**Background**

A logistics contractor moves pallets between stores and assembly lines in its customers' halls. It needs a mobile logistics assistant: a low, driverless pallet carrier that takes a pallet at one fixed station and hands it over at another. The vehicles get hard use, work among people, and are moved from hall to hall.

**Goals**

- Carry 1000 kg on a flat pallet of 800 x 1000 mm, with the load centred and its centre of gravity up to 400 mm above the load surface.
- Raise the load by 80 mm in no more than 8 s, and hold it without power.
- Lowered load surface no higher than 530 mm.
- Accept a pallet that is set down up to 12 mm off centre.
- Travel at 1 m/s, accelerate at 0.5 m/s² fully loaded, and stop within 0.8 m.
- Enter stations forwards or sideways, and turn on the spot within a circle of 1.6 m.

**Constraints**

- Footprint within 1150 x 1150 mm. Empty mass up to 450 kg, for the halls' hoists.
- Dry halls. The concrete floor may be twisted by 10 mm under the vehicle.
- A conductor in the floor marks the routes and supplies up to 2.5 kW at 25 kHz to a pickup 20 mm above the floor. Gaps in it are up to 50 m long. Work runs for 16 hours a day with no charging stops.
- Whatever bridges the gaps must come out as a unit of at most 20 kg that one person can change.
- ISO 3691-4 applies. People can reach any opening that closes as the load comes down.
- Two people must be able to push a failed, empty vehicle clear.
- 100 vehicles a year. The maker is a sheet metal and machining shop. No moulds or press tools will be made, and its deburring drum takes pieces up to 300 mm long.

## Design

**What the loads come to**

I plan for 383 kg empty, so 1383 kg loaded. With a rolling resistance of 2%, accelerating needs 1383 x 0.5 + 0.02 x 1383 x 9.81 = 963 N. The lift raises the load and about 68 kg of table: 1068 x 9.81 = 10.5 kN. The footprint leaves 75 mm beyond each end of the pallet, so nearly everything must lie under it.

**Moving sideways: two steered wheels on a diagonal**

A differential drive turns on the spot but cannot enter a station sideways. Four steered drives can, but need eight motors. Two steered drives on one diagonal and two castors on the other give all three movements with four motors. The drives stand 225 mm beside and 275 mm before or behind the centre.

Each drive wheel carries about 13.57 / 2 x 270 / 515 = 3.6 kN. Each castor carries a little less, and is rated at 700 kg.

**Keeping four wheels on a twisted floor**

With four wheels on a rigid frame, a driven wheel can lift. Sprung drives are the usual answer. An empty vehicle puts only about 1 kN on each driven wheel, so keeping contact over 10 mm needs springs no stiffer than 100 N/mm. Full load would then sink the table by 2600 / 100 = 26 mm.

Instead, the rear drive and rear castor share a rocker on a 30 mm pin. It swings freely by about 1.4 degrees one way and a little more the other. Over 515 mm between the wheels that is 515 x sin 1.4° = 12.6 mm. Polyurethane buffers then take over. Each bronze bush sees 3400 / (30 x 19.4) = 6 N/mm².

The price is that the body stands on three points. With the table raised, the combined centre of gravity is about 770 mm high and the tipping axis 94 mm high. Brakes of 3 N m would stop the full load at about 1.6 m/s², rolling resistance included, and move the line of action by 676 x 1.6 / 9.81 = 110 mm. In a sideways stop the nearest edge is 112 mm away, but in a stop on the slant only about 100 mm, so there the buffers would have to catch the roll. I therefore take brakes of 1.6 N m and set the controller's stop ramp to 0.95 m/s². The line then moves by 676 x 0.95 / 9.81 = 65 mm.

**A drive that lies down**

An upright motor would stack 97 mm of motor and 80 mm of reducer on a 200 mm wheel: 377 mm, against a top plate at 289 mm. The load surface would rise to about 567 mm, which is too high. So motor and reducer lie on the wheel's axis, and the top of the wheel reaches into the bore of the slewing ring.

Hanging the wheel on the reducer's shaft would load that shaft with every corner and kerb. I put the wheel on two 90 x 115 mm ball bearings round a hollow stub axle, with the reducer inside, so the reducer carries only torque. The wheel needs 963 x 0.1 / 2 = 48 N m. The motor gives 2.4 x 30 x 0.92 = 66 N m.

Steering on the spot scrubs the tyre: 0.6 x 3560 x 0.070 / 4 = 37 N m. A 200 W servo through 50:1 and 3:1 gives 0.64 x 150 x 0.89 = 85 N m. The range is 135 degrees each way, so the traction cable needs no slip ring. It makes two loose turns in and above the steering gear.

**Lifting 80 mm and staying there**

A scissor lift that starts at 5 degrees needs 10.5 / tan 5° = 120 kN from a level actuator. Hydraulic cylinders can sink under a standing load. I choose four Tr 24 x 5 screws. Their lead angle of 4.2 degrees is below the friction angle of about 5.9, so each holds its load even if the chain breaks.

Four separate motors would have to be kept in step. One 06B roller chain does it with one motor. A 400 W servo at 20:1 gives 1.27 x 20 x 0.92 = 23.4 N m, and at 41% screw efficiency that lifts 12 kN. The chain pull is 23.4 / 0.0259 = 900 N, a tenth of its breaking load.

The nuts float, and four 25.4 mm rods take the side loads. If only two rods carry the stop at full height, each sees 1068 x 0.95 / 2 = 507 N at 145 mm above its socket. That is 70 N/mm² in the 22 mm spigot. The 57 mm bushings and the 80 mm stroke, stacked on the rails, set the table's height.

**Hands, feet and passers-by**

Two 270 degree safety scanners on opposite cut corners see along all four sides. The lift's closing gap is lined with a pressure-sensitive mat. When it is pressed, the lift stops and may only rise. Steel guards close the nut slots toward the chain.

**Power across the gaps**

Fifty metres take 50 s at about 340 W for rolling and 166 W for controls: 25 kJ. A gap every three minutes is 320 cycles a day, which suits capacitors better than a traction battery. Four 4 F modules, used from 120 down to 60 V, give 4 x 2 x (120² - 60²) = 86 kJ. They sit with their converter in a drawer that plugs in as it slides home. A small battery keeps the controls and the brake release alive.

**Made by laser, saw, lathe and mill**

At 100 a year with no tools to make, plates are laser-cut, bars and tubes sawn, and round pieces turned. The frame is welded round a 9.5 mm S355 plate. Welding moves it, so the front drive's milled seat is on a separate plate, bolted at three points. The sockets of the rods are reamed in one jig after welding. The floor plate is aluminium, which shields the steel from the conductor's field. The few plastic housings and chain guides are sintered in PA12.

Small pieces go through the drum. Large plates get a milled chamfer. The end panels, fascias, trough, beams and tubes are too long for the drum and are brushed by hand.

**What is bought**

Slewing rings, bearings, reducers, motor kits, gearmotors, brakes, encoders, castors, tyres, lead screws, bushings, chain, scanners, inverters, converters, capacitor modules and safety controls.

**Assembly, cables and service**

The frame is welded, reamed and coated first. Supply and switchgear are built on the floor plate and screwed on from below. The drives are built on the bench and raised into their rings. Lift, controls, panels, drawer and table follow.

Hybrid cables carry power, brake and encoder lines to the motors. The traction cable's plug passes the steering gear, and the cable lies in an open notch in the side beam, so a motor changes with its cable. The motor comes off without loosening the wheel. The deck slides out between the rails and bares controls and chain.

**Check against the brief**

- Payload: drives and lift cover it by calculation; to be tested at full load. Before that, the stress and sag of frame, rails and table have to be worked out.
- Tipping: to be tested. A lighter load as tall stops harder than a full one. At worst, with 250 kg on the table and the 1.6 N m brakes alone, the line moves by 452 x 1.84 / 9.81 = 85 mm, against 100 on the slant. The 15 mm left are for a load off centre; beyond them the body leans on the buffers.
- Lift: 80 / 12.5 = 6.4 s of the 8 s allowed, met. Holding without power: met by the screws' angle, 4.2 degrees against 5.9. Should shaking ease the friction, the motor's brake holds 1.5 x 20 = 30 N m, while the load can turn the screws with no more than 10500 x 0.005 / (2π) = 8.4 N m.
- Load surface: 479 mm against 530, met.
- Off-centre pallet: flared corner guides gather 16 mm against 12, met.
- Speed and acceleration: met, 66 N m against 48. At 1 m/s the motor turns at 1 / 0.1 x 30 = 300 rad/s, and it is rated for 750 / 2.4 = 312.
- Forwards, sideways and on the spot: met, as the wheels steer 135 degrees each way and sideways takes 90.
- Stopping: two 1.6 N m brakes, rolling resistance included, give 0.95 m/s² at full load, so 0.53 m plus 0.2 m for reaction, or 0.73 m. At half the rolling resistance it is 0.59 + 0.2 = 0.79 m, so this is to be tested, at full load.
- Turning circle: 1.40 m over the scanners, against 1.6 m, met.
- Footprint: 1023 x 1037 mm, within 1150 x 1150, met.
- Mass: 383 kg against 450, met. The four eye bolts need a spreader that shares the load. Even so, two may have to carry 383 / 2 = 192 kg each. M8 ones would take only 140 kg, so they are M12, for 340 kg, with nuts below.
- Floor twist: met, with 12.6 mm against 10. When the castor trails inward it stands 45 mm nearer, and 470 x sin 1.4° = 11.5 mm remain.
- Gaps: 86 kJ against 25 kJ, met by calculation.
- Supply: a 2.5 kW pickup 20 mm above the floor, met. Sixteen hours a day without charging stops: to be tested.
- Closing gap: the mat stops the lift; to be tested. Rubber pads at the very ends of the rails would leave 18 mm gaps in its edge, where a fingertip could be crushed unnoticed. They stand further in, with at least 12 mm of mat all round. The screws along the rails' outer edges leave 13 mm gaps, and have to stay in reach: the top plate is loosened to lift out a traction cable. Above them the rails have notches 28 mm wide, so nothing closes there.
- Store: about 17 kg of the 20 allowed, met.
- ISO 3691-4: missed so far, and the rest to be assessed. With the table raised, the lead screws are bare between the top plates and the rails. Each needs a folding sleeve. With the table down, only 3 mm remain between a nut's flange and the guard under it, so the lift has to stand higher by the sleeve's folded height. This has to be worked out, and may use some of the 51 mm left below 530 mm.
- Pushing: a key switch opens the brakes, but the 30:1 reducers drag; to be tested. The switch works through the safety controller and the inverters. If one of these is what failed, a brake stays shut, so this is missed so far: both brakes need a hand release too.

**Open points**

The model that follows still lacks these, and they hold up the release:
- covered lead screws
- a hand release on the travel brakes

design.py (build123d, millimetres) builds the pieces and their assembly, and ends with product, the parts list, where each made piece names the folder of its shop programs. Its other words: bodies: what moves as one, the first standing still; joins: how the copies of a body hold; joints: a tree, each at 0 in the pose drawn; stops: copies that meet at the end of a range; couples: gears, screws, belts and cables; rolls: how it runs on the floor; cables: drawn only; order: each copy with the way it comes from, and how far; show: about six seconds of the product at work; along: threaded on before the wire is fixed; bends: pressed aside as the other moves; carries: the load of its use; yearly: how many are made in a year; spec: the ratings, loads, sizes and flows of such a product; drives: what moves each axis; tools: tool points with their payload. Part 1 of 6:

FILE: design.py
"""Mobile logistics assistant: a driverless pallet carrier with two steered drives, two castors, a buffered rocker and a self-locking screw lift."""

import math
from collections import namedtuple
from functools import cache

from build123d import *


# ---------------------------------------------------------------- stock
THIN, SHEET, PLATE_5, PLATE_6, PLATE_8, PLATE_10, PLATE_13, PLATE_16, PLATE_19 = 1.52, 3.04, 4.76, 6.35, 7.94, 9.53, 12.7, 15.88, 19.05
BEND_R = 3.2
CHAMFER, SMALL_CHAMFER = 0.5, 0.3
EDGE_BREAK = 0.3  # on both faces of the large plates that a hand meets, round the outline and the openings; cut but not modelled
BOARD_T = 1.6

# ---------------------------------------------------------------- levels
BASE_Z = 36
FLOOR_Z = BASE_Z + PLATE_6
MAIN_Z = 214
LEDGE_Z = MAIN_Z + PLATE_10
BAY_H = MAIN_Z - FLOOR_Z
BEAM_W, BEAM_H = 12.7, 57.15
TOP_Z = LEDGE_Z + BEAM_H
DECK_Z = TOP_Z + PLATE_8
BODY_H = 300
PAD_D, PAD_H = 16, 5
RAIL_Z = DECK_Z + PAD_H
POST_Z = RAIL_Z + PLATE_16
TABLE_Z = 436
POST_H = TABLE_Z - POST_Z
TUBE, SIDE_TUBE_W, TUBE_WALL = 38.1, 101.6, 3.175
PALLET_Z = TABLE_Z + TUBE + PLATE_5

# ---------------------------------------------------------------- frame
HALF = 500
LEDGE_CORNER = 30
WALL_X, WALL_Y = 460, 454  # the walls lie behind the axes of the scanners, which look along them
CORNER = 822  # the cut corners lie on x + y = CORNER
INNER_Y = WALL_Y - SHEET
NOTCH_X = 62
BEAM_X = 405
TOP_X, TOP_OPENING = 410, (265, 370)
DECK_SIZE = (582, 770)
TUNNEL_Y = 95  # drawer tunnel
PILLAR = 25.4
PILLAR_Z = LOW_Z, MID_Z, HIGH_Z = 70, 150, 195
END_PILLAR_X, SIDE_PILLAR_Y = 70, 120
FOOT_AT = (90, TUNNEL_Y + PLATE_6 + PILLAR / 2)  # they hold the middle of the base plate
FASCIA_H, FASCIA_END = 55, 234
BEAM_MID = LEDGE_Z + BEAM_H / 2
CHANNEL_W, CHANNEL_D, CHANNEL_T, CHANNEL_Z = 63.5, 25.4, 3.175, 134
CHANNEL_SLOT, CHANNEL_SLOTS_Z = (6.35, 10), (143, 157, 171, 185)
SPACER_H = 20
EYE_AT = (472, 400)
CORNER_R, WINDOW_R = 3, 8
CABLE_HOLE, GRIP_HOLE, LEAD_HOLE = 20, 16, 12  # for the grommets
# Cable holes of the front and the rear bulkhead, x and z; they are shut but for these
BULKHEAD_CABLES = [{"right": (405, 192), "left": (-420, 186), "lift": (-392, 197), "steering": (24, 190)},
                   {"right": (420, 186), "left": (-405, 192), "link": (262, 90), "controls": (290, 125)}]
PICKUP_CABLE_X, PICKUP_NOTCH, DATA_HOLE_AT = 110, (17, 30), (-67, -40)
DRIVE_CABLE_Z, BUS_HOLE, LINK_HOLE = 268, (58, 244), (92, 241)  # y and z in the side beams
DRIVE_NOTCH, DRIVE_NOTCH_Y = (44, 22), -281  # in side beam and fascia, open to the top: the traction cable is laid in with its plug on
SLEEVE_SLOT, SLEEVE_LIP = (30, 9), (3, 1.5)  # the cable slides along the slot as its plug is pulled
KEY_HOLE, SOCKET_HOLE, DRIVER_HOLE, LOCK_HOLE = 20, 44, 9, 14  # for tools
COVER_VENTS_Z, COLLAR_D, COLLAR_HOLE, HANDLE_Z = 165, 50, 52, 96
CLINCH = {6: (8.7, 11, 4)}  # shank, body, height
RIVET_NUT = {5: (7, 9, 11), 6: (9, 11, 13)}  # shank, countersunk head, length
WELD_NUT_HOLE = 15  # DIN 929 M12
Vents = namedtuple("Vents", "slot pitch count")
FLOOR_VENTS, TROUGH_VENTS, COVER_VENTS = Vents((130, 11), (26, 0), (8, 1)), Vents((130, 8), (0, 18), (1, 11)), Vents((76, 6), (90, 16), (2, 4))

# ---------------------------------------------------------------- running gear
DRIVE_AT, CASTOR_AT = (225, -275), (-290, -275)
DRIVE_BAY_D, CASTOR_BAY_D = 346, 280
WHEEL_D, WHEEL_W, HUB_D = 200, 70, 160
STEER_RANGE, ROCK_RANGE = 135, (-2.2, 2)
REDUCER_RATIO, STEER_GEARHEAD, LIFT_GEARHEAD = 30, 50, 20
RING_ID, RING_SPLIT, RING_OD, RING_H, RING_STEP = 143, 194, 249, 29, 3
RING_Z = MAIN_Z - RING_H - RING_STEP
RING_SEAT, GEARHEAD_SEAT = (RING_OD + 0.1, 2), 50.04  # recess and bore, milled in one set-up
INNER_PCD, OUTER_PCD = 165, 227
INNER_BOLTS = [side + a for side in (0, 180) for a in (-45, -15, 15, 45)]
CARRIER_Z, CARRIER_D = RING_Z - PLATE_13, 192
CHEEK_U, CHEEK_W = 40, 130
CHEEK_BOLTS, CHEEK_DOWELS = (-38, -20, 20, 38), (-52, 52)
DOWEL, DOWEL_PRESS, DOWEL_SLIP, DOWEL_SLOT_L, RING_DOWELS = (6, 20), 5.97, 6.03, 8, (30, 210)
MODULE, GEAR_TEETH, PINION_TEETH, ENCODER_TEETH, BACKLASH = 2.5, 96, 32, 24, 0.15
GEAR_Z, GEAR_W = 226, 15
PINION_R, ENCODER_R = MODULE * (GEAR_TEETH + PINION_TEETH) / 2, MODULE * (GEAR_TEETH + ENCODER_TEETH) / 2
ENCODER_ANGLE = 180 + 11 * 360 / GEAR_TEETH
STOP_R, STOP_ANGLE, STOP_D, STOP_H = 86, 153, 16, 10  # they meet the arm 2 degrees beyond the range, and pass 16 inside the lift's chain
ARM_R, ARM_BOLT_Y = 146, 30
COIL_R, GRIP_SLOT, SADDLE_R, SADDLE_BOLT_Y, SADDLE_FOOT, SADDLE_Z = 56, 9, 96, 10, 2, 5
SERVO_SIDE, SERVO_PILOT, SERVO_PCD, SERVO_SHAFT = 60, 50, 70, 16  # flange of a size 60 planetary gearhead
CASTOR_D, CASTOR_TRAIL, CASTOR_PLATE, CASTOR_HOLES = 175, 45, (135, 110, 10), (105, 80)
PIVOT_X, PIVOT_Z = 20, 188  # toward the castor, so that the load is about as far from tipping to the right as to the left
PIN_D, PIN_PLAY, BUSH_D, BUSH_FLANGE = 30, 0.07, 36, 3.5
ROCKER_Y, ROCKER_GAP = (134, 416), 4
ROCKER_SIDE = [(249, ROCKER_Y[0]), (385, 233), (385, 350), (319, ROCKER_Y[1])]
LUG_Y = (ROCKER_Y[0] - ROCKER_GAP - PLATE_19, ROCKER_Y[1] + ROCKER_GAP)
RIB_T, RIB_HALF, RIB_BOLTS = PLATE_16, 225, (-213, -180, -80, 80, 180, 213)
SPRING_AT, SPRING_D, SPRING_H = (356, 346), 40, 32
SPRING_GAP = 9.3  # the rocker swings free by 1.4 degrees, so both driven wheels keep their load over 13 mm of twist in the floor
ANGLE, ANGLE_L, ANGLE_Y, ANGLE_BOLT_Z, ANGLE_BOLTS = (63.5, 31.75, 9.525), 56, 350, 253, (-15, 15)  # legs and wall
LUG_SIZE, LUG_CORNER, LUG_BOLT_X, KEEPER_SIZE, KEEPER_Y = (66, 56), 12, 24, (66, 32), 8
DRIVE_PLATE_X, DRIVE_PLATE_GAP = 20, 1
DRIVE_LUG_SIZE, DRIVE_LUG_END, DRIVE_LUGS_AT = (60, 40), 14, [(38, -342, 180), (367, -340, 0), (130, -152, 90)]  # x, y and turn
GEARMOTOR_WINDOW, ENCODER_PILOT, ENCODER_PCD, ENCODER_CABLE = (90, 80), 14, 28, (-185, -99)
TYRE_WINDOW, FLANGE_WINDOW, CABLE_WAY = (WHEEL_W + 9, 152), (26, 100), 16
ARM_FOOT, ARM_FINGER = (26, 2 * ARM_BOLT_Y + 26), (70, 32)
RETAINER_D, RETAINER_BORE, REDUCER_PILOT, RIM_D, RIM_U = 96, 50, 54, 166, 37.5
SET_SCREW_Z, ENCODER_FLAT = 17, 0.5

# Along the wheel axis, from the middle of the tyre: (diameter, from, to)
AXLE_END, BEARING_W, MOTOR_U, SHIELD_U, BRAKE_U, ENCODER_U = -20, 13, 67, 120, 130, 150
WHEEL_BEARING_U, MOTOR_BEARING_U = (AXLE_END, 18), (MOTOR_U, 118)
MOTOR_D, TIE_PCD, REDUCER_PCD, FLANGE_PCD, BRAKE_PCD = 114, 105, 70, 130, 62
AXLE_FLANGE_D, AXLE_PCD = 128, 111
STATOR, ROTOR = (94, 80, 109), (54, 82, 106)
GLAND_U, KEYS_U, KEY, KEY_FLOOR = 112, (55, 137.5), (4, 4, 12), 3.5  # DIN 6885 A
WAVE_U, WAVE_H = 127, 1
Turned = namedtuple("Turned", "outside inside")
STUB_AXLE = Turned([(90.01, AXLE_END, 31), (94.97, 31, CHEEK_U + PLATE_19), (AXLE_FLANGE_D, CHEEK_U + PLATE_19, MOTOR_U)],
                   [(REDUCER_PILOT, AXLE_END, -12), (80.6, -12, MOTOR_U)])
WHEEL_HUB = Turned([(HUB_D - 0.06, -WHEEL_W / 2, WHEEL_W / 2), (RIM_D, WHEEL_W / 2, RIM_U)], [(114.98, -WHEEL_W / 2, 31), (109, 31, RIM_U)])
DRIVE_FLANGE = Turned([(56, -62, -43), (RIM_D, -43, -WHEEL_W / 2), (114.9, -WHEEL_W / 2, AXLE_END)], [(30, -62, -WHEEL_W / 2), (109, -WHEEL_W / 2, AXLE_END)])
OUTER_SPACER = Turned([(114.7, AXLE_END + BEARING_W, 18)], [(109, AXLE_END + BEARING_W, 18)])
INNER_SPACER = Turned([(96, AXLE_END + BEARING_W, 18)], [(90.3, AXLE_END + BEARING_W, 18)])
MOTOR_HOUSING = Turned([(80.55, 64, MOTOR_U), (MOTOR_D, MOTOR_U, SHIELD_U)],
                       [(27, 64, MOTOR_U), (32, MOTOR_U, 77), (88, 77, STATOR[1]), (STATOR[0], STATOR[1], SHIELD_U)])
END_SHIELD = Turned([(STATOR[0] - 0.04, 117, SHIELD_U), (MOTOR_D, SHIELD_U, BRAKE_U)], [(32, 117, WAVE_U + WAVE_H), (27, WAVE_U + WAVE_H, BRAKE_U)])
MOTOR_COVER = Turned([(MOTOR_D, BRAKE_U, 133), (92, 133, 164)], [(86, BRAKE_U, 161)])
ROTOR_SHAFT = Turned([(11.97, 46, 66), (15.01, 66, 76), (20, 76, ROTOR[1]), (23.96, ROTOR[1], ROTOR[2]), (27, ROTOR[2], 110), (20, 110, 118), (15.01, 118, 128),
                      (11.98, 128, 149), (7.97, 149, 157)], [])

# Upright, from the underside of the teeth or of the flange
STEERING_GEAR = Turned([(RING_ID - 0.06, -18, -15), (184, -15, 0), (MODULE * (GEAR_TEETH + 2), 0, GEAR_W)], [(52, -18, -14), (134, -14, GEAR_W)])
PINION = Turned([(MODULE * (PINION_TEETH + 2), -1, GEAR_W + 1), (32, GEAR_W + 1, 23)], [(SERVO_SHAFT, -1, 23)])
ENCODER_WHEEL = Turned([(MODULE * (ENCODER_TEETH + 2), 2, 13), (18, 13, 21)], [(6.03, 2, 21)])
SPACER = Turned([(15, 0, SPACER_H)], [(8.5, 0, SPACER_H)])
ROCKER_BUSH = Turned([(46, -BUSH_FLANGE, 0), (BUSH_D + 0.08, 0, RIB_T)], [(PIN_D + 0.08, -BUSH_FLANGE, RIB_T)])  # pressing in closes the bore by 0.06
PIN_GROOVE = LUG_Y[1] + PLATE_19 - LUG_Y[0]
ROCKER_PIN = Turned([(PIN_D - PIN_PLAY, 0, PIN_GROOVE), (24, PIN_GROOVE, PIN_GROOVE + 5), (PIN_D - PIN_PLAY, PIN_GROOVE + 5, PIN_GROOVE + 9)], [])

# ---------------------------------------------------------------- lift
STROKE = 80
COLUMN_AT, COLUMN_D, COLUMN_WALL = (328, 135), 57.15, 7.94
POST_AT, POST_SIZE, POST_WALL = (350, 428), (100, 140), 4
PORT_AT = (35, 54)  # screw ports of the post section
POST_PLUG_AT = (-20, 18)  # y and z on both sides of a post: the bushing is oiled here
TABLE_X, TABLE_Y = 405, 505  # inside the corner guides: 5 a side round a flat pallet 800 x 1000
END_TUBE_X = 390
GUIDE_LEG, GUIDE_H, GUIDE_BOLT = 87, 47, 65
FLARE_L, FLARE_ANGLE, FLARE_GAP = 22, 30, 14  # the flares gather a pallet that comes down 16 aside
RAIL_X = (295, 401)
PAD_Y, PAD_PITCH = 468, 30  # far enough in for the mat to surround the pads
SCREW_NOTCH = 28  # in the rails' outer edges, above the top plates' screws, where the mat is cut away
MAT_X, MAT_Y, MAT_T, MAT_LEAD_AT = (292, 404), HALF - 1, 4, (320, -10)  # the switching mat under each rail
REAMED = 22  # H7, for the guide rods and the idler studs; all six are reamed in one jig after welding
ROD_D, ROD_SOCKET_D, ROD_SOCKET_H = 25.4, 31.75, 50
ROD_AT = (POST_AT[0], INNER_Y - BEAM_W - ROD_SOCKET_D / 2)  # each socket stands against the cross beam
BUSHING_D, BUSHING_L, BUSHING_FLANGE, BUSHING_PCD = 39.7, 57.15, (63.5, 7.9), 51.6  # one-inch round-flange bushing
BUSHING_FLOAT = 0.3  # each bushing follows its rod sideways, so the four cannot bind
ROD_L = POST_Z + BUSHING_L + STROKE - LEDGE_Z
GUIDE_ROD = Turned([(REAMED - 0.02, -6, ROD_SOCKET_H), (ROD_D, ROD_SOCKET_H, ROD_L)], [])  # the ground spigot stands it square
ROD_WASHER, STUD_WASHER = (10.5, 28, 4), (13, 35, 5)  # DIN 6340 M10 and M12
SPINDLE_D, LEAD = 24, 5  # Tr 24 x 5: the lead angle of 4.2 degrees is under the friction angle of 5.9, so each screw holds its load by itself
NUT_D, NUT_H, NUT_FLANGE, NUT_BOLT_Y, NUT_FLOAT = 38, 41, (96, 48, 10), 38, 1
NUT_SLOT = (NUT_FLANGE[0] + 8, NUT_FLANGE[1] + 8)
GUARD_X, GUARD_W, GUARD_BOLTS = (-60, 36), 116, [(-48, -40), (-48, 40)]  # from the screw's axis
KEEPER_R, CHAIN_KEEPER = 34.5, (7.1, 25)  # 1 outside the chain, which has to rise 5 to jump a tooth
Shoulder = namedtuple("Shoulder", "d length m thread head head_h")
NUT_SCREW, BUSHING_SCREW = Shoulder(8, 16, 6, 11, 13, 5.5), Shoulder(6, 8, 5, 9.5, 10, 4.5)  # shoulder screws, as ISO 7379
NUT_SPOT_D, NUT_PLAY = 17, 0.6  # spot faces in the rail: the heads of the nut's screws stand clear of them, so the nut floats
NUT_SPOT_Z = NUT_SCREW.length - NUT_PLAY  # from the rail's underside, however thick the plate comes
HOUSING_PCD, SEAT_Z = 61, (-16, 8)
SCREW_HOUSING = Turned([(50, -23, 0), (72, 0, SEAT_Z[1])], [(34, -23, SEAT_Z[0]), (40, *SEAT_Z)])
CHAIN_PITCH, CHAIN_LINKS, CHAIN_ROLLER, CHAIN_DEPTH, CHAIN_INNER_W, CHAIN_W = 9.525, 232, 6.35, 8.2, 5.72, 10.5  # ISO 606 06B-1
SPROCKET_TEETH, SPROCKET_TIP, SPROCKET_T = 17, 55.5, 5.3
SPROCKET_R = CHAIN_PITCH / 2 / math.sin(math.pi / SPROCKET_TEETH)
SPROCKET_Z, SPROCKET_HUB, SPROCKET_H = 253, 9, 21
CHAIN_Z = SPROCKET_Z + SPROCKET_H / 2
SLEEVE = Turned([(24, SEAT_Z[1], SPROCKET_Z - SPROCKET_HUB - LEDGE_Z)], [(17.2, SEAT_Z[1], SPROCKET_Z - SPROCKET_HUB - LEDGE_Z)])
LIFT_MOTOR_AT = (-75, -255)  # with a new chain
SLACKEN, TAKE_UP = 4, 20  # the motor's travel each way: it takes up 40 of chain, which is 1.8% of wear or two pairs of links
MOTOR_PLATE_W, MOTOR_PLATE_Y, MOTOR_PLATE_BOLTS = 120, (-60, 45), [(x, y) for y in (-45, 15) for x in (48, -48)]  # from the motor's axis
SLOT_WASHER = (8.4, 23, 4)  # DIN 6340 M8: it bridges the motor plate's slot
TENSION_LUG_SIZE, TENSION_LUG_Y, JACK_Z = (30, 32), -192, SPACER_H + PLATE_6 / 2
IDLERS_AT = [(LIFT_MOTOR_AT[0] + side * 2 * SPROCKET_R, -COLUMN_AT[1] - 2 * SPROCKET_R) for side in (-1, 1)]
IDLER_BORE, IDLER_W, END_WASHER = 17, 18, (5.5, 20, 2)
IDLER_Z = CHAIN_Z - IDLER_W / 2 - LEDGE_Z
# Drawn down by an M12, the foot gapes at 240 N m; the chain's peak pull gives 93
IDLER_STUD = Turned([(REAMED - 0.03, -8, 0), (36, 0, 26), (22, 26, IDLER_Z), (IDLER_BORE - 0.02, IDLER_Z, IDLER_Z + IDLER_W - 0.3)], [])
CHAIN_GUIDES_AT = [(100, -118, 180), (-100, 118, 0), (120, 118, 0)]  # x, y and turn of the foot: no span is over 270
SKID_FOOT, SKID_BOLT_X, SKID_WEB, SKID_SHOE, SKID_RAMP = (44, 20, 8), 15, (14, 16), (40, 20), (12, 4)
SKID_H, SKID_REACH = CHAIN_Z - CHAIN_W / 2 - 0.5 - LEDGE_Z, COLUMN_AT[1] + SPROCKET_R - CHAIN_GUIDES_AT[1][1]
FLAG_AT, FLAG_Z = (-375, -195), (MAIN_Z + LEDGE_Z - STROKE) / 2
FLAG = Turned([(22, -6, 6), (14, 6, RAIL_Z - FLAG_Z)], [])
FLAG_HOLE, MOTOR_WINDOW = 28, (70, 106)
COVER_D, COVER_BORE, DISC_D = 74, 34, 36
SWITCH_LEG, SWITCH_W, SWITCH_BOLTS = 48, 30, [(42, 8), (32, -8)]
SWITCH_BACK, SWITCH_OUT, SWITCH_L, THIN_NUT_H = 24, 11.5, 38, 4
RELIEF = (15, 22)  # of the corner guides: from the corner, and high
SWITCH_H = (STROKE - PLATE_10) / 2

# ---------------------------------------------------------------- energy
PICKUP_SIZE, AIR_GAP, PICKUP_BOLTS = (300, 170, 36), 20, (332, 100)
TROUGH_X, TROUGH_Y, TROUGH_H = (-459, 180), TUNNEL_Y - 2, 34
TROUGH_FOOT, TROUGH_FEET = (7.1, 20), [(x, y) for x in (-420, -200, 168) for y in (-70, 70)]
DRAWER_Z, DRAWER_W, DRAWER_X = FLOOR_Z + TROUGH_FOOT[1], 172, -457
TROUGH_Z, STORE_Z = DRAWER_Z - SHEET, DRAWER_Z + PLATE_6
LOCK_BOLTS = [(-445, 55), (-445, -55)]
DCDC_X, DCDC_SIZE, DCDC_FEET = -312, (200, 160, 108), (176, 136)
MODULE_SIZE, MODULES = (80, 168, 106), 4
STACK_X = -188
STACK_END = STACK_X + MODULES * MODULE_SIZE[0]
TIE_AT = (148, 80)
WALL_H = 108
PLUG_Z = 125
SWITCHGEAR_X, SWITCHGEAR_Z, SWITCHGEAR_BEND_R = (186, 454), FLOOR_Z + PLATE_6, 10
SWITCHGEAR_AT = {"Disconnect": [429], "Contactor": [274, 329], "Precharge unit": [224]}
EARTH_AT, LUG_T, LUG_L = (444, 120), 2, 14
ACDC_AT, ACDC_SIZE = (65, 290), (110, 240, 106)
BATTERY_AT, BATTERY_SIZE = (-65, -350), (150, 70, 95)
BATTERY_CABLE = (0, BATTERY_AT[1])
TRUNKING_AT, TRUNKING_SIZE = (8, -240), (16, 200, 16)
WIRE_SADDLE_SIZE, SIDE_SADDLES_AT = (26, 10, 36), [(405, -240), (-424, -240)]
LIFT_CABLE_Y, BULKHEAD_SADDLES_X, REAR_CABLE_Z = -166, (150, 365), 142
MIDDLE_SADDLES_AT = [(24, -120, 0), (-240, LIFT_CABLE_Y, 90), (200, -60, 90)]  # x, y and turn
CONTROLLER_X, GYRO_X, BOARD_X = -175, -315, 190
CONTROLLER_SIZE, SAFETY_SIZE, GYRO_SIZE = (170, 110, 44), (90, 90, 44), (40, 44, 24)
BOARD_SIZE, BOARD_HOLES, STANDOFF_H = (140, 90), (130, 80), 10
LIGHT_PLUGS_X, LIGHT_PLUG_Y, CONTROL_PLUG = (-24, -6, 12), 36, (-6, 0)
BOARD_TERMINALS = {"supply": (66, 20), "battery": (66, -20), "safety": (-66, 0), "vehicle": (-66, 20)}
DUCT_AT, DUCT_SIZE, INVERTER_WINDOW, LINK_SOCKET_X, LINK_SOCKET_H = (362, 66), (32, 58), (24, 32), -12, 9
HANDLE, DRAWER_WINDOW, WALL_WINDOW = (84, 22), (150, 124), (100, 56)
ACDC_FEET, BATTERY_FEET = (80, 200), [(-55, 0), (55, 0)]

# ---------------------------------------------------------------- outside fittings
INVERTER_X, INVERTER_SIZE, INVERTER_Y, INVERTER_PITCH = 449, (72, 160, 68), -150, 225
INVERTER_SOCKET = (-20, -INVERTER_SIZE[1] / 2 - 8, DRIVE_CABLE_Z - LEDGE_Z)  # its mouth
MOTOR_PLUG_L, MOTOR_PLUG_LEG = 37, 16
LIGHT_X, LIGHT_SIZE, LIGHT_BOLTS = 290, (106, 39, 40), 90
LIGHT_WINDOW, LIGHT_WINDOW_X, LIGHT_BOSS = (24, 30), 27, (12, 5)
LIGHT_BOARD, LIGHT_BOARD_Z, LIGHT_BOARD_HOLES = (78, 30), 24, [(-34, 0), (6, 0)]
LAMP_Z, LAMP_SIZE, LAMP_POST_H, LAMP_CABLE = 109, (116, 46, 34), 20, (18, 16)
LAMP_POCKET, LAMP_LENS, LENS_T = (104, 34), (110, 40), 3
LAMP_FLOOR = LAMP_SIZE[2] - LENS_T - LAMP_POST_H - BOARD_T
LAMP_BOARD, LAMP_BOARD_HOLES = (98, 30), [(-41, 0), (41, 0)]
TRACK_Y, TRACK_SIZE, TRACK_FEET = -484, (266, 30, 42), 224
TRACK_WINDOW, TRACK_WINDOW_Y = (184, 36), -474
SCANNER_Z, SCANNER_R, SCANNER_OUT, SCANNER_BOLT_Z = 48, 51, 70, 116
BUTTON_Z, BUTTON_BASE, BUTTON_BOLTS = 92, (85, 85, 40), 68
GLAND_AT, SPARE_HOLE_AT = (-338, 135), (150, 130)
# On the end panel: (x, height) of the middle, size, screws
Fitting = namedtuple("Fitting", "at size bolts")
RADIO = Fitting((-184, 157), (165, 110, 16), [(-60, 0), (60, 0)])  # flat, to keep out of the scanner's view
AERIAL_SOCKET, SPARE_SOCKET, RADIO_SOCKETS_X = (24, 36), (-10, 14), (-50, -24)  # height and length of those on its left side
AERIAL_AT = (-RADIO.size[0] / 2 - AERIAL_SOCKET[1], AERIAL_SOCKET[0], RADIO.size[2] / 2)
READER = Fitting((108, 192), (56, 38, 34), [(-16, 0), (16, 0)])
RELEASE = READER._replace(at=(RADIO.at[0], 122))  # at the rear
BUZZER = Fitting((185, 132), (22, 35, 11), [(0, -10), (0, 10)])
JUNCTION = Fitting((319, 104), (38, 62, 32), [(-10, -20), (10, -20)])
LAMP = Fitting((0, LAMP_Z), LAMP_SIZE, [(-28, 0), (28, 0)])
PLUG_HEIGHTS, PLUG_OUT, PLUG_L = (118, 88), 16, 80
CORNER_MODULE_AT, CORNER_MODULE_BOLTS = (377, -477), [(-20, 0), (20, 0)]
BRACKET_ARM, BRACKET_FOOT = 30, (40, MID_Z - LOW_Z + 24)
PALLET_SIZE, CARTON_H, CARD = (800, 1000, 131), 420, 7


# ---------------------------------------------------------------- drawing aids
UP, DOWN, RIGHT, LEFT, BACK, FRONT = (0, 0, 1), (0, 0, -1), (1, 0, 0), (-1, 0, 0), (0, 1, 0), (0, -1, 0)
ON_FLOOR = (Align.CENTER, Align.CENTER, Align.MIN)
HANGING = (Align.CENTER, Align.CENTER, Align.MAX)
PITCH = {3: 0.5, 4: 0.7, 5: 0.8, 6: 1, 8: 1.25, 10: 1.5, 12: 1.75}
CLEAR = {3: 3.4, 4: 4.5, 5: 5.5, 6: 6.6, 8: 9, 10: 11, 12: 13.5}
Holes = namedtuple("Holes", "d spots along depth pitch blind sink ream", defaults=(0, False, 0, False))


def polar(r, angle):
    return r * math.cos(math.radians(angle)), r * math.sin(math.radians(angle))


def ring_of(d, count, start=0):
    return [polar(d / 2, start + k * 360 / count) for k in range(count)]


def four(x, y):
    return [(x, -y), (x, y), (-x, y), (-x, -y)]


def grid(size, centre=(0, 0)):
    return [(centre[0] + x, centre[1] + y) for x, y in four(size[0] / 2, size[1] / 2)]


def level(z, points):
    return [(x, y, z) for x, y in points]


def point(place, p):
    return tuple((place * Pos(*p)).position)


def way(place, direction):
    return tuple(Vector(point(place, direction)) - place.position)


def plan(places, points):
    return [point(place, p)[:2] for place in places for p in points]


def plain(d, spots, along, depth):
    return Holes(d, spots, along, depth)


def clear(m, spots, along, depth):
    return Holes(CLEAR[m], spots, along, depth)


def sunk(m, spots, along, depth):
    return Holes(CLEAR[m], spots, along, depth, sink=round(2.24 * m + 0.05, 1))


def tapped(m, spots, along, depth, blind=False, pitch=None):
    return Holes(m, spots, along, depth, pitch or PITCH[m], blind)


def reamed(spots, depth):
    return Holes(REAMED, spots, DOWN, depth, sink=REAMED + 2 * SMALL_CHAMFER, ream=True)


def for_rivet_nuts(m, spots, along):
    return Holes(RIVET_NUT[m][0], spots, along, TUBE_WALL, sink=RIVET_NUT[m][1])


def shifted(place, holes):
    return holes._replace(spots=[point(place, p) for p in holes.spots], along=way(place, holes.along))


def seats(holes, over=0):
    """Where the screws of these holes bear, so far above the mouths."""
    back = -Vector(holes.along)
    return [Plane(Vector(p) + back * over, z_dir=back).location for p in holes.spots]


def far_side(holes):
    """Where nuts or plugs sit at the other end of these holes."""
    return [seat * Pos(0, 0, -holes.depth) * Rot(180, 0, 0) for seat in seats(holes)]


def drill(*groups):
    """Holes in the part that is being built. Threads are plain, at the major diameter."""
    for holes in groups:
        with Locations(*seats(holes)):
            Cylinder(holes.d / 2, holes.depth, align=HANGING, mode=Mode.SUBTRACT)
            if holes.blind and holes.pitch:
                Cylinder((holes.d - holes.pitch) / 2, holes.depth + 3 * holes.pitch, align=HANGING, mode=Mode.SUBTRACT)
            elif holes.blind:
                with Locations((0, 0, -holes.depth)):
                    Cone(0, holes.d / 2, 0.3 * holes.d, align=HANGING, mode=Mode.SUBTRACT)
            if holes.sink:
                Cone(holes.d / 2, holes.sink / 2, (holes.sink - holes.d) / 2, align=HANGING, mode=Mode.SUBTRACT)


def window(size, spots):
    """Openings with round corners in the sketch that is being drawn."""
    with Locations(*spots):
        RectangleRounded(*size, WINDOW_R, mode=Mode.SUBTRACT)


def openings(*groups):
    for d, spots in groups:
        with Locations(*spots):
            Circle(d / 2, mode=Mode.SUBTRACT)


def vents(pattern, centre, rotation=0, mode=Mode.SUBTRACT):
    with Locations(centre), GridLocations(*pattern.pitch, *pattern.count):
        SlotOverall(*pattern.slot, rotation=rotation, mode=mode)


def block(x, y, z, mode=Mode.ADD):
    with Locations((sum(x) / 2, sum(y) / 2, sum(z) / 2)):
        Box(abs(x[1] - x[0]), abs(y[1] - y[0]), abs(z[1] - z[0]), mode=mode)


def barrel(d, z0, z1, mode=Mode.ADD):
    with Locations((0, 0, z0)):
        Cylinder(d / 2, z1 - z0, align=ON_FLOOR, mode=mode)


def stub(d, length, spots, along, mode=Mode.ADD):
    with Locations(*[Plane(p, z_dir=along).location for p in spots]):
        Cylinder(d / 2, length, align=ON_FLOOR, mode=mode)


def contour(steps, side, open_ends=(True, True)):
    """(radius, z) along stepped diameters, with a lead-in on each edge. side: 1 outside, -1 in a bore."""
    points = []
    for k, (d, z0, z1) in enumerate(steps):
        for z, other, into, is_open in ((z0, k - 1, 1, open_ends[0]), (z1, k + 1, -1, open_ends[1])):
            edge = side * (d - steps[other][0]) > 2.5 * CHAMFER if 0 <= other < len(steps) else is_open
            points += [(d / 2 - side * CHAMFER, z), (d / 2, z + into * CHAMFER)][::into] if edge else [(d / 2, z)]
    return points


def half_section(piece):
    """Half the section of a turned piece, to revolve about z."""
    low, high = piece.outside[0][1], piece.outside[-1][2]
    bore = [(0, low), (0, high)]
    if piece.inside:
        floor = piece.inside[-1][2]
        bore = contour(piece.inside, -1, (True, floor == high)) + [(0, floor), (0, high)] * (floor < high)
    with BuildSketch(Plane.XZ) as section:
        Polygon(*contour(piece.outside, 1), *bore[::-1], align=None)
    return section.sketch


def folded(points, thickness=SHEET, radius=BEND_R):
    """Section of a bent sheet: points run along its outer face and turn left."""
    line = [Vector(p) for p in points]
    inward = [Vector(UP).cross(b - a).normalized() for a, b in zip(line, line[1:])]
    bends = [(corner + (a + b) * ((radius + thickness) / (1 + a.dot(b))), a, b) for corner, a, b in zip(line[1:], inward, inward[1:])]
    with BuildSketch() as section:
        with BuildLine():
            for inset, r in ((0, radius + thickness), (thickness, radius)):
                here = line[0] + inward[0] * inset
                for centre, a, b in bends:
                    Line(here, centre - a * r)
                    here = centre - b * r
                    ThreePointArc(centre - a * r, centre - (a + b).normalized() * r, here)
                Line(here, line[-1] + inward[-1] * inset)
            for k in (0, -1):
                Line(line[k], line[k] + inward[k] * thickness)
        make_face()
    return section.sketch


def tooth_gaps(teeth):
    """The gaps of a 20 degree involute gear with a tooth on +x."""
    pitch_r, pressure = MODULE * teeth / 2, math.radians(20)
    base_r, root_r = pitch_r * math.cos(pressure), pitch_r - 1.25 * MODULE
    foot_r = max(base_r, root_r + 0.3 * MODULE)

    def flank(r, side):
        roll = math.acos(base_r / r)
        half = (math.pi * MODULE + 2 * BACKLASH) / (4 * pitch_r) + math.tan(roll) - roll - math.tan(pressure) + pressure
        return polar(r, side * math.degrees(half))

    with BuildSketch() as gap:
        with BuildLine():
            for side in (1, -1):
                foot = flank(foot_r, side)
                ThreePointArc(foot, flank(pitch_r, side), flank(pitch_r + 1.1 * MODULE, side))
                Line(foot, (root_r, 0.6 * foot[1]))
            Line((root_r, 0.6 * foot[1]), (root_r, -0.6 * foot[1]))
            Line(flank(pitch_r + 1.1 * MODULE, 1), flank(pitch_r + 1.1 * MODULE, -1))
        make_face()
    with BuildSketch(Plane.XY.offset(-2)) as gaps:
        with PolarLocations(0, teeth, start_angle=180 / teeth):
            add(gap.sketch)
    return gaps.sketch


# ---------------------------------------------------------------- places
ENDS = [Rot(0, 0, 0), Rot(0, 0, 180)]  # the rear is the front, turned
DRIVES = [end * Pos(*DRIVE_AT) for end in ENDS]
CASTORS = [Pos(*spot) for spot in plan(ENDS, [CASTOR_AT])]
AXLE = Pos(0, 0, WHEEL_D / 2) * Rot(0, 90, 0)
AXLES = [drive * AXLE for drive in DRIVES]
PINION_PLACE, ENCODER_PLACE = Pos(-PINION_R, 0), Rot(0, 0, ENCODER_ANGLE - 180) * Pos(-ENCODER_R, 0)
COLUMNS = [Pos(*spot) for spot in four(*COLUMN_AT)]
RODS = [Pos(*spot) for spot in four(*ROD_AT)]
LIFT_MOTOR = Pos(*LIFT_MOTOR_AT, LEDGE_Z + SPACER_H)
CHAIN_GUIDES = [Pos(x, y, LEDGE_Z) * Rot(0, 0, turn) for x, y, turn in CHAIN_GUIDES_AT]
WALL = Plane.XZ.offset(WALL_Y).location
BUTTON_WALL = Plane((CORNER / 2, -CORNER / 2, 0), x_dir=(1, 1, 0), z_dir=(1, -1, 0)).location
SCANNER_WALL = Plane((-CORNER / 2, -CORNER / 2, 0), x_dir=(1, -1, 0), z_dir=(-1, -1, 0)).location
SIDE_WALLS = [Plane((side * WALL_X, -SIDE_PILLAR_Y, 0), x_dir=(0, side, 0), z_dir=(side, 0, 0)).location for side in (1, -1)]
PILLAR_WALLS = [WALL * Pos(END_PILLAR_X, 0), WALL * Pos(-END_PILLAR_X, 0), BUTTON_WALL, SCANNER_WALL, *SIDE_WALLS]
PILLARS = [end * wall * Pos(0, FLOOR_Z, -SHEET) for end in ENDS for wall in PILLAR_WALLS]
SCANNER = SCANNER_WALL * Pos(0, 0, SCANNER_OUT) * Rot(-90, 0, 0)
BUTTON = BUTTON_WALL * Pos(0, BUTTON_Z)
LIGHTS = [end * WALL * Pos(side * LIGHT_X, LEDGE_Z + LIGHT_SIZE[1] / 2) * Rot(0, 0, 90 - 90 * side) for end in ENDS for side in (1, -1)]
FASCIAS = [end * Pos(0, 0, BEAM_MID) * Rot(0, flip, 0) for end in ENDS for flip in (0, 180)]
INVERTERS = [Pos(INVERTER_X, INVERTER_Y + k * INVERTER_PITCH, LEDGE_Z)
             for k in range(3)] + [ENDS[1] * Pos(INVERTER_X, side * INVERTER_Y, LEDGE_Z) for side in (1, -1)]
# Traction, steering, steering, traction and lift: the plugs of the first and fourth point inward, the others down through the ledge
MOTOR_PLUGS = [place * Pos(*INVERTER_SOCKET) * Rot(0, turn, 0) for place, turn in zip(INVERTERS, (90, 0, 0, 90, 0))]
LEDGE_CABLES = plan([MOTOR_PLUGS[k] for k in (1, 2, 4)], [(0, -MOTOR_PLUG_L, 0)])
DRIVE_LUGS = [Pos(x, y, MAIN_Z - PLATE_13) * Rot(0, 0, turn) for x, y, turn in DRIVE_LUGS_AT]
GUIDES = [Pos(x, y, TABLE_Z) * Rot(0, 0, 90 * k) for k, (x, y) in enumerate(four(TABLE_X, TABLE_Y))]
SWITCH_BRACKETS = [Plane((FLAG_AT[0], FLAG_AT[1] - SWITCH_BACK, z), x_dir=FRONT, z_dir=(-side, 0, 0)).location for z, side in ((LEDGE_Z, 1), (MAIN_Z, -1))]
ALONG_Y = Rot(-90, 0, 0)
ALONG_X = Plane.YZ.location
DRAWER_WALLS = [Pos(x, 0, STORE_Z) * ALONG_X for x in (STACK_X - PLATE_10, STACK_END)]


# ================================================================ frame
def ears(size, x=0):
    return [(x + side * (size[0] / 2 + 6), 0) for side in (-1, 1)]


def drive_seat(drive):
    """Round openings and screw holes in the plate that carries a drive."""
    rounds = [(RING_SPLIT + 2, plan([drive], [(0, 0)])), (GEARHEAD_SEAT, plan([drive * PINION_PLACE], [(0, 0)])),
              (ENCODER_PILOT, plan([drive * ENCODER_PLACE], [(0, 0)])), (CABLE_HOLE, plan([drive], [ENCODER_CABLE]))]
    holes = {"ring": sunk(8, level(PLATE_10, plan([drive], ring_of(OUTER_PCD, 8, 22.5))), DOWN, PLATE_10),
             "gearhead": sunk(5, level(PLATE_10, plan([drive * PINION_PLACE], ring_of(SERVO_PCD, 4, 45))), DOWN, PLATE_10),
             "encoder": sunk(3, level(PLATE_10, plan([drive * ENCODER_PLACE], ring_of(ENCODER_PCD, 3))), DOWN, PLATE_10),
             "arm": tapped(8, level(PLATE_10, plan([drive], [(ARM_R, -ARM_BOLT_Y), (ARM_R, ARM_BOLT_Y)])), DOWN, PLATE_10)}
    return rounds, holes


def mill_drive_seat(drive):
    """The recess that seats and centres the slewing ring, and the lead-in for the gearhead."""
    with Locations(drive):
        barrel(RING_SEAT[0], 0, RING_SEAT[1], Mode.SUBTRACT)
        with Locations(PINION_PLACE):
            Cone(GEARHEAD_SEAT / 2 + CHAMFER, GEARHEAD_SEAT / 2, CHAMFER, align=ON_FLOOR, mode=Mode.SUBTRACT)


def castor_seat(castor):
    return plain(WELD_NUT_HOLE, level(PLATE_10, plan([castor], grid(CASTOR_HOLES))), DOWN, PLATE_10)


def rocker_outline():
    with BuildSketch() as outline:
        Polygon(*ROCKER_SIDE, *[(-x, y) for x, y in ROCKER_SIDE[::-1]], align=None)
        fillet(outline.vertices(), 10)
    return outline.sketch


def drive_plate_outline():
    with BuildSketch() as outline:
        Polygon(*[(x, -y) for x, y in [*ROCKER_SIDE[::-1], *[(DRIVE_PLATE_X, y) for y in ROCKER_Y]]], align=None)
        fillet(outline.vertices(), 10)
    return outline.sketch


INVERTER_BOLTS = [(-24, -68), (24, 68)]
SWITCHGEAR_BOLTS = grid((220, 150), (sum(SWITCHGEAR_X) / 2 + 10, 0))
BASE_HOLES = {
    "frame": sunk(6, level(0, plan(PILLARS, [(0, 0, -PILLAR / 2)]) + four(*FOOT_AT)), UP, PLATE_6),
    "pickup": clear(6, level(0, grid(PICKUP_BOLTS)), UP, PLATE_6),
    "trough": sunk(5, level(0, TROUGH_FEET), UP, PLATE_6),
    "converter": clear(6, level(0, grid(ACDC_FEET, ACDC_AT)), UP, PLATE_6),
    "battery": clear(6, level(0, plan([Pos(*BATTERY_AT)], BATTERY_FEET)), UP, PLATE_6),
    "switchgear": clear(5, level(0, SWITCHGEAR_BOLTS), UP, PLATE_6),
    "track": clear(6, level(0, plan(ENDS, [(x, TRACK_Y) for x in (-TRACK_FEET / 2, TRACK_FEET / 2)])), UP, PLATE_6)}


@cache
def make_base_plate():
    """Aluminium: it shields the steel frame from the field of the floor conductor and the pickup."""
    with BuildPart() as plate:
        with BuildSketch():
            side = [(CORNER - HALF, -HALF), (WALL_X, WALL_X - CORNER), (WALL_X, CORNER - WALL_X), (CORNER - HALF, HALF)]
            Polygon(*side, *[(-x, -y) for x, y in side], align=None)
            openings((DRIVE_BAY_D, DRIVES), (CASTOR_BAY_D, CASTORS), (KEY_HOLE, RODS), (SOCKET_HOLE, COLUMNS))
            window(GEARMOTOR_WINDOW, [drive * PINION_PLACE * Pos(-WINDOW_R, 0) for drive in DRIVES])
            window((PICKUP_SIZE[0] + 4, PICKUP_SIZE[1] + 4), [(0, 0)])
            window(TRACK_WINDOW, plan(ENDS, [(0, TRACK_WINDOW_Y)]))  # the track sensors look through these
            vents(FLOOR_VENTS, (DCDC_X, 0), 90)  # cooling air for the drawer
        extrude(amount=PLATE_6)
        drill(*BASE_HOLES.values())
    return plate.part


def in_main_plate(kind, m, points):
    return kind(m, level(PLATE_10, points), DOWN, PLATE_10)


SKID_BOLTS = [(-SKID_BOLT_X, 0), (SKID_BOLT_X, 0)]
MAIN_HOLES = {
    "castor": castor_seat(CASTORS[0]),
    "pivot": in_main_plate(clear, 8, [(PIVOT_X + side * LUG_BOLT_X, y + PLATE_19 / 2) for y in LUG_Y for side in (1, -1)]),
    "housing": in_main_plate(tapped, 5, plan(COLUMNS, ring_of(HOUSING_PCD, 4, 45))),
    "rod": Holes(REAMED, level(PLATE_10, four(*ROD_AT)), DOWN, PLATE_10, ream=True),  # in line with the sockets
    "motor plate": in_main_plate(tapped, 8, plan([LIFT_MOTOR], MOTOR_PLATE_BOLTS)),
    "idler": reamed(level(PLATE_10, IDLERS_AT), PLATE_10),
    "chain guide": in_main_plate(tapped, 5, plan(CHAIN_GUIDES, SKID_BOLTS)),
    "switch": in_main_plate(tapped, 5, plan(SWITCH_BRACKETS, [(x, 0, z) for x, z in SWITCH_BOLTS])),
    "eye": in_main_plate(clear, 12, four(*EYE_AT)),
    "light": in_main_plate(tapped, 4, plan(LIGHTS, [(x, 0, LIGHT_SIZE[2] / 2) for x in (-LIGHT_BOLTS / 2, LIGHT_BOLTS / 2)])),
    "corner module": in_main_plate(sunk, 4, plan([end * Pos(*CORNER_MODULE_AT) for end in ENDS], CORNER_MODULE_BOLTS)),
    "inverter": in_main_plate(tapped, 5, plan(INVERTERS, INVERTER_BOLTS)),
    "controls": in_main_plate(tapped, 4, ears(CONTROLLER_SIZE, CONTROLLER_X) + ears(SAFETY_SIZE) + ears(GYRO_SIZE, GYRO_X)),
    "board": in_main_plate(tapped, 3, grid(BOARD_HOLES, (BOARD_X, 0)))}


@cache
def make_main_plate():
    with BuildPart() as plate:
        with BuildSketch() as outline:
            Rectangle(2 * HALF, 2 * HALF)
            chamfer(outline.vertices(), LEDGE_CORNER)
            with Locations((0, HALF), (0, -HALF)):
                Rectangle(2 * NOTCH_X, 2 * (HALF - INNER_Y), mode=Mode.SUBTRACT)
            add(offset(rocker_outline(), ROCKER_GAP, mode=Mode.PRIVATE), mode=Mode.SUBTRACT)
            add(offset(drive_plate_outline(), DRIVE_PLATE_GAP, mode=Mode.PRIVATE), mode=Mode.SUBTRACT)
            openings((SCREW_HOUSING.outside[0][0] + 0.3, COLUMNS), (FLAG_HOLE, [FLAG_AT]))
            openings((LOCK_HOLE, LOCK_BOLTS), (CABLE_HOLE, [*LEDGE_CABLES, DATA_HOLE_AT]))
            window(MOTOR_WINDOW, [LIFT_MOTOR_AT])
            window(DUCT_SIZE, four(*DUCT_AT))  # cable ways
            window(INVERTER_WINDOW, plan(INVERTERS, [(LINK_SOCKET_X, 0)]))
        extrude(amount=PLATE_10)
        drill(*MAIN_HOLES.values())
    return plate.part


DRIVE_PLATE_HOLES = {**drive_seat(DRIVES[0])[1], "lugs": in_main_plate(clear, 12, [(x, y) for x, y, _ in DRIVE_LUGS_AT])}


@cache
def make_drive_plate():
    """It carries the front drive on three points, so the welded frame cannot warp its milled seat."""
    with BuildPart() as plate:
        with BuildSketch():
            add(drive_plate_outline())
            openings(*drive_seat(DRIVES[0])[0])
        extrude(amount=PLATE_10)
        mill_drive_seat(DRIVES[0])
        drill(*DRIVE_PLATE_HOLES.values())
    return plate.part


DRIVE_LUG_HOLES = {"screw": tapped(12, [(0, 0, PLATE_13)], DOWN, PLATE_13)}


@cache
def make_drive_lug():
    with BuildPart() as lug:
        with BuildSketch(), Locations((DRIVE_LUG_SIZE[0] / 2 - DRIVE_LUG_END, 0)):
            RectangleRounded(*DRIVE_LUG_SIZE, CORNER_R)
        extrude(amount=PLATE_13)
        drill(*DRIVE_LUG_HOLES.values())
    return lug.part


ROD_SOCKET_HOLES = {"rod": reamed([(0, 0, ROD_SOCKET_H)], ROD_SOCKET_H)}


@cache
def make_rod_socket():
    """Welded to the main plate and the cross beam, and reamed afterwards."""
    with BuildPart() as socket:
        barrel(ROD_SOCKET_D, 0, ROD_SOCKET_H)
        drill(*ROD_SOCKET_HOLES.values())
    return socket.part


TENSION_LUG_HOLES = {"jack": tapped(8, [(0, JACK_Z, PLATE_13)], DOWN, PLATE_13)}


@cache
def make_tension_lug():
    """Its jack screw pushes the motor plate along its slots, and backs it against the chain's pull."""
    with BuildPart() as lug:
        with BuildSketch() as outline:
            Rectangle(*TENSION_LUG_SIZE, align=(Align.CENTER, Align.MIN))
            fillet(outline.vertices().group_by(Axis.Y)[-1], WINDOW_R)
        extrude(amount=PLATE_13)
        drill(*TENSION_LUG_HOLES.values())
    return lug.part


FRONT_BULKHEAD_HOLES, REAR_BULKHEAD_HOLES = ({"cables": plain(CABLE_HOLE, [(x, z - FLOOR_Z, PLATE_6) for x, z in spots.values()], DOWN, PLATE_6)}
                                             for spots in BULKHEAD_CABLES)
REAR_BULKHEAD_HOLES["earth"] = tapped(5, [(EARTH_AT[0], EARTH_AT[1] - FLOOR_Z, PLATE_6)], DOWN, PLATE_6)
BULKHEAD_L = 2 * (WALL_X - SHEET - 1)

@cache
def make_front_bulkhead():
    with BuildPart() as plate:
        with BuildSketch():
            Rectangle(BULKHEAD_L, BAY_H, align=(Align.CENTER, Align.MIN))
        extrude(amount=PLATE_6)
        drill(*FRONT_BULKHEAD_HOLES.values())
    return plate.part


@cache
def make_rear_bulkhead():
    with BuildPart() as plate:
        with BuildSketch():
            Rectangle(BULKHEAD_L, BAY_H, align=(Align.CENTER, Align.MIN))
            window(PICKUP_NOTCH, [(PICKUP_CABLE_X, 0)])
        extrude(amount=PLATE_6)
        drill(*REAR_BULKHEAD_HOLES.values())
    return plate.part


FOOT_HOLES = {"base": tapped(6, [(0, 0, 0)], UP, 14, blind=True)}


@cache
def make_foot():
    with BuildPart() as foot:
        Box(PILLAR, PILLAR, PILLAR, align=ON_FLOOR)
        drill(*FOOT_HOLES.values())
    return foot.part


PILLAR_HOLES = {"panel": tapped(6, [(0, z - FLOOR_Z, 0) for z in PILLAR_Z], DOWN, 14, blind=True),
                "base": tapped(6, [(0, 0, -PILLAR / 2)], BACK, 14, blind=True)}


@cache
def make_pillar():
    with BuildPart() as pillar:
        Box(PILLAR, BAY_H, PILLAR, align=(Align.CENTER, Align.MIN, Align.MAX))
        drill(*PILLAR_HOLES.values())
    return pillar.part


SIDE_BEAM_L, CROSS_BEAM_L = 2 * (INNER_Y - 4), 2 * (BEAM_X - BEAM_W)
SIDE_BOLTS_Y, CROSS_BOLTS_X, FASCIA_BOLTS_X = (-340, -125, 125, 340), (100, 240), (170, 372)
LIGHT_CABLE_X, LIGHT_CABLE_Z, LAMP_CABLE_Z, CHANNEL_BOLTS_Z = LIGHT_X - 16, 246, 268, (150, 245)
SIDE_BEAM_HOLES = {
    "top": tapped(5, level(BEAM_H, [(0, y) for y in SIDE_BOLTS_Y]), DOWN, 12, blind=True),
    "angle": sunk(8, [(BEAM_W / 2, side * ANGLE_Y + y, ANGLE_BOLT_Z - LEDGE_Z) for side in (1, -1) for y in ANGLE_BOLTS], LEFT, BEAM_W),
    "cables": plain(CABLE_HOLE, [(-BEAM_W / 2, y, z - LEDGE_Z) for y, z in (BUS_HOLE, LINK_HOLE, (-LINK_HOLE[0], LINK_HOLE[1]))],
                    RIGHT, BEAM_W)}
CROSS_BEAM_HOLES = {
    "top": tapped(5, level(BEAM_H, [(side * x, 0) for side in (1, -1) for x in CROSS_BOLTS_X]), DOWN, 12, blind=True),
    "fascia": tapped(5, [(side * x, -BEAM_W / 2, BEAM_H / 2) for side in (1, -1) for x in FASCIA_BOLTS_X], BACK, BEAM_W),
    "channel": tapped(6, [(0, -BEAM_W / 2, CHANNEL_BOLTS_Z[1] - LEDGE_Z)], BACK, BEAM_W),
    "cables": plain(LEAD_HOLE, [(x, BEAM_W / 2, z - LEDGE_Z)
                                for x, z in ((LIGHT_CABLE_X, LIGHT_CABLE_Z), (-LIGHT_CABLE_X, LIGHT_CABLE_Z), (LAMP_CABLE[0], LAMP_CABLE_Z))], FRONT, BEAM_W)}


def drive_notch(x, top):
    """The way of the traction cable, in the part that is being built."""
    with Locations((x, DRIVE_NOTCH_Y, top)):
        Box(2 * BEAM_W, *DRIVE_NOTCH, align=HANGING, mode=Mode.SUBTRACT)


@cache
def make_side_beam():
    with BuildPart() as beam:
        Box(BEAM_W, SIDE_BEAM_L, BEAM_H, align=ON_FLOOR)
        drive_notch(0, BEAM_H)
        drill(*SIDE_BEAM_HOLES.values())
    return beam.part


@cache
def make_cross_beam():
    with BuildPart() as beam:
        Box(CROSS_BEAM_L, BEAM_W, BEAM_H, align=ON_FLOOR)
        drill(*CROSS_BEAM_HOLES.values())
    return beam.part


# ================================================================ rocker
# Lugs and ribs are bored and faced singly and bolted on; their screws are tightened with the pin in place, which lines them up.
KEEPER_BOLTS = [(-LUG_BOLT_X, 6), (LUG_BOLT_X, 6)]
LUG_HOLES = {"keeper": tapped(6, level(PLATE_19, KEEPER_BOLTS), DOWN, PLATE_19),
             "top": tapped(8, [(side * LUG_BOLT_X, PIVOT_Z - MAIN_Z, PLATE_19 / 2) for side in (1, -1)], BACK, 13, blind=True)}


@cache
def make_pivot_lug():
    with BuildPart() as lug:
        with BuildSketch() as outline:
            with Locations((0, PIVOT_Z - MAIN_Z)):
                Rectangle(*LUG_SIZE, align=(Align.CENTER, Align.MIN))
            chamfer(outline.vertices().group_by(Axis.Y)[-1], LUG_CORNER)
            Circle(PIN_D / 2, mode=Mode.SUBTRACT)
        extrude(amount=PLATE_19)
        chamfer(lug.edges().filter_by(GeomType.CIRCLE).group_by(Axis.Z)[-1], CHAMFER)
        drill(*LUG_HOLES.values())
    return lug.part


ROCKER_HOLES = {**drive_seat(DRIVES[1])[1], "castor": castor_seat(CASTORS[1]),
                "ribs": in_main_plate(clear, 8, [(PIVOT_X + x, y) for y in (ROCKER_Y[0] + RIB_T / 2, ROCKER_Y[1] - RIB_T / 2) for x in RIB_BOLTS]),
                "stop": in_main_plate(tapped, 8, [(side * SPRING_AT[0], SPRING_AT[1]) for side in (1, -1)])}


@cache
def make_rocker_plate():
    with BuildPart() as plate:
        with BuildSketch():
            add(rocker_outline())
            openings(*drive_seat(DRIVES[1])[0])
        extrude(amount=PLATE_10)
        mill_drive_seat(DRIVES[1])
        drill(*ROCKER_HOLES.values())
    return plate.part


RIB_SIDE = [(RIB_HALF, PIVOT_Z - MAIN_Z), (RIB_HALF, -6), (40, 32)]
RIB_HOLES = {"top": tapped(8, [(x, PIVOT_Z - MAIN_Z, RIB_T / 2) for x in RIB_BOLTS], BACK, 12, blind=True)}


@cache
def make_rocker_rib():
    with BuildPart() as rib:
        with BuildSketch():
            Polygon(*RIB_SIDE, *[(-x, y) for x, y in RIB_SIDE[::-1]], align=None)
            Circle(BUSH_D / 2, mode=Mode.SUBTRACT)
        extrude(amount=RIB_T)
        chamfer(rib.edges().filter_by(GeomType.CIRCLE).group_by(Axis.Z)[-1], CHAMFER)
        drill(*RIB_HOLES.values())
    return rib.part


ANGLE_TOP = LEDGE_Z + SPRING_H + SPRING_GAP + ANGLE[2]
ANGLE_HOLES = {"beam": tapped(8, [(0, y, ANGLE_TOP - ANGLE_BOLT_Z) for y in ANGLE_BOLTS], RIGHT, ANGLE[2])}


@cache
def make_spring_bracket():
    reach, drop, wall = ANGLE
    with BuildPart() as bracket:
        with BuildSketch(Plane.XZ):
            Polygon((0, 0), (reach, 0), (reach, wall), (wall, wall), (wall, drop), (0, drop), align=None)
        extrude(amount=ANGLE_L / 2, both=True)
        drill(*ANGLE_HOLES.values())
    return bracket.part


@cache
def make_rocker_bush():
    with BuildPart() as bush:
        revolve(half_section(ROCKER_BUSH), Axis.Z)
    return bush.part


@cache
def make_rocker_pin():
    with BuildPart() as pin:
        revolve(half_section(ROCKER_PIN), Axis.Z)
    return pin.part


KEEPER_HOLES = {"screws": clear(6, level(PLATE_5, KEEPER_BOLTS), DOWN, PLATE_5)}
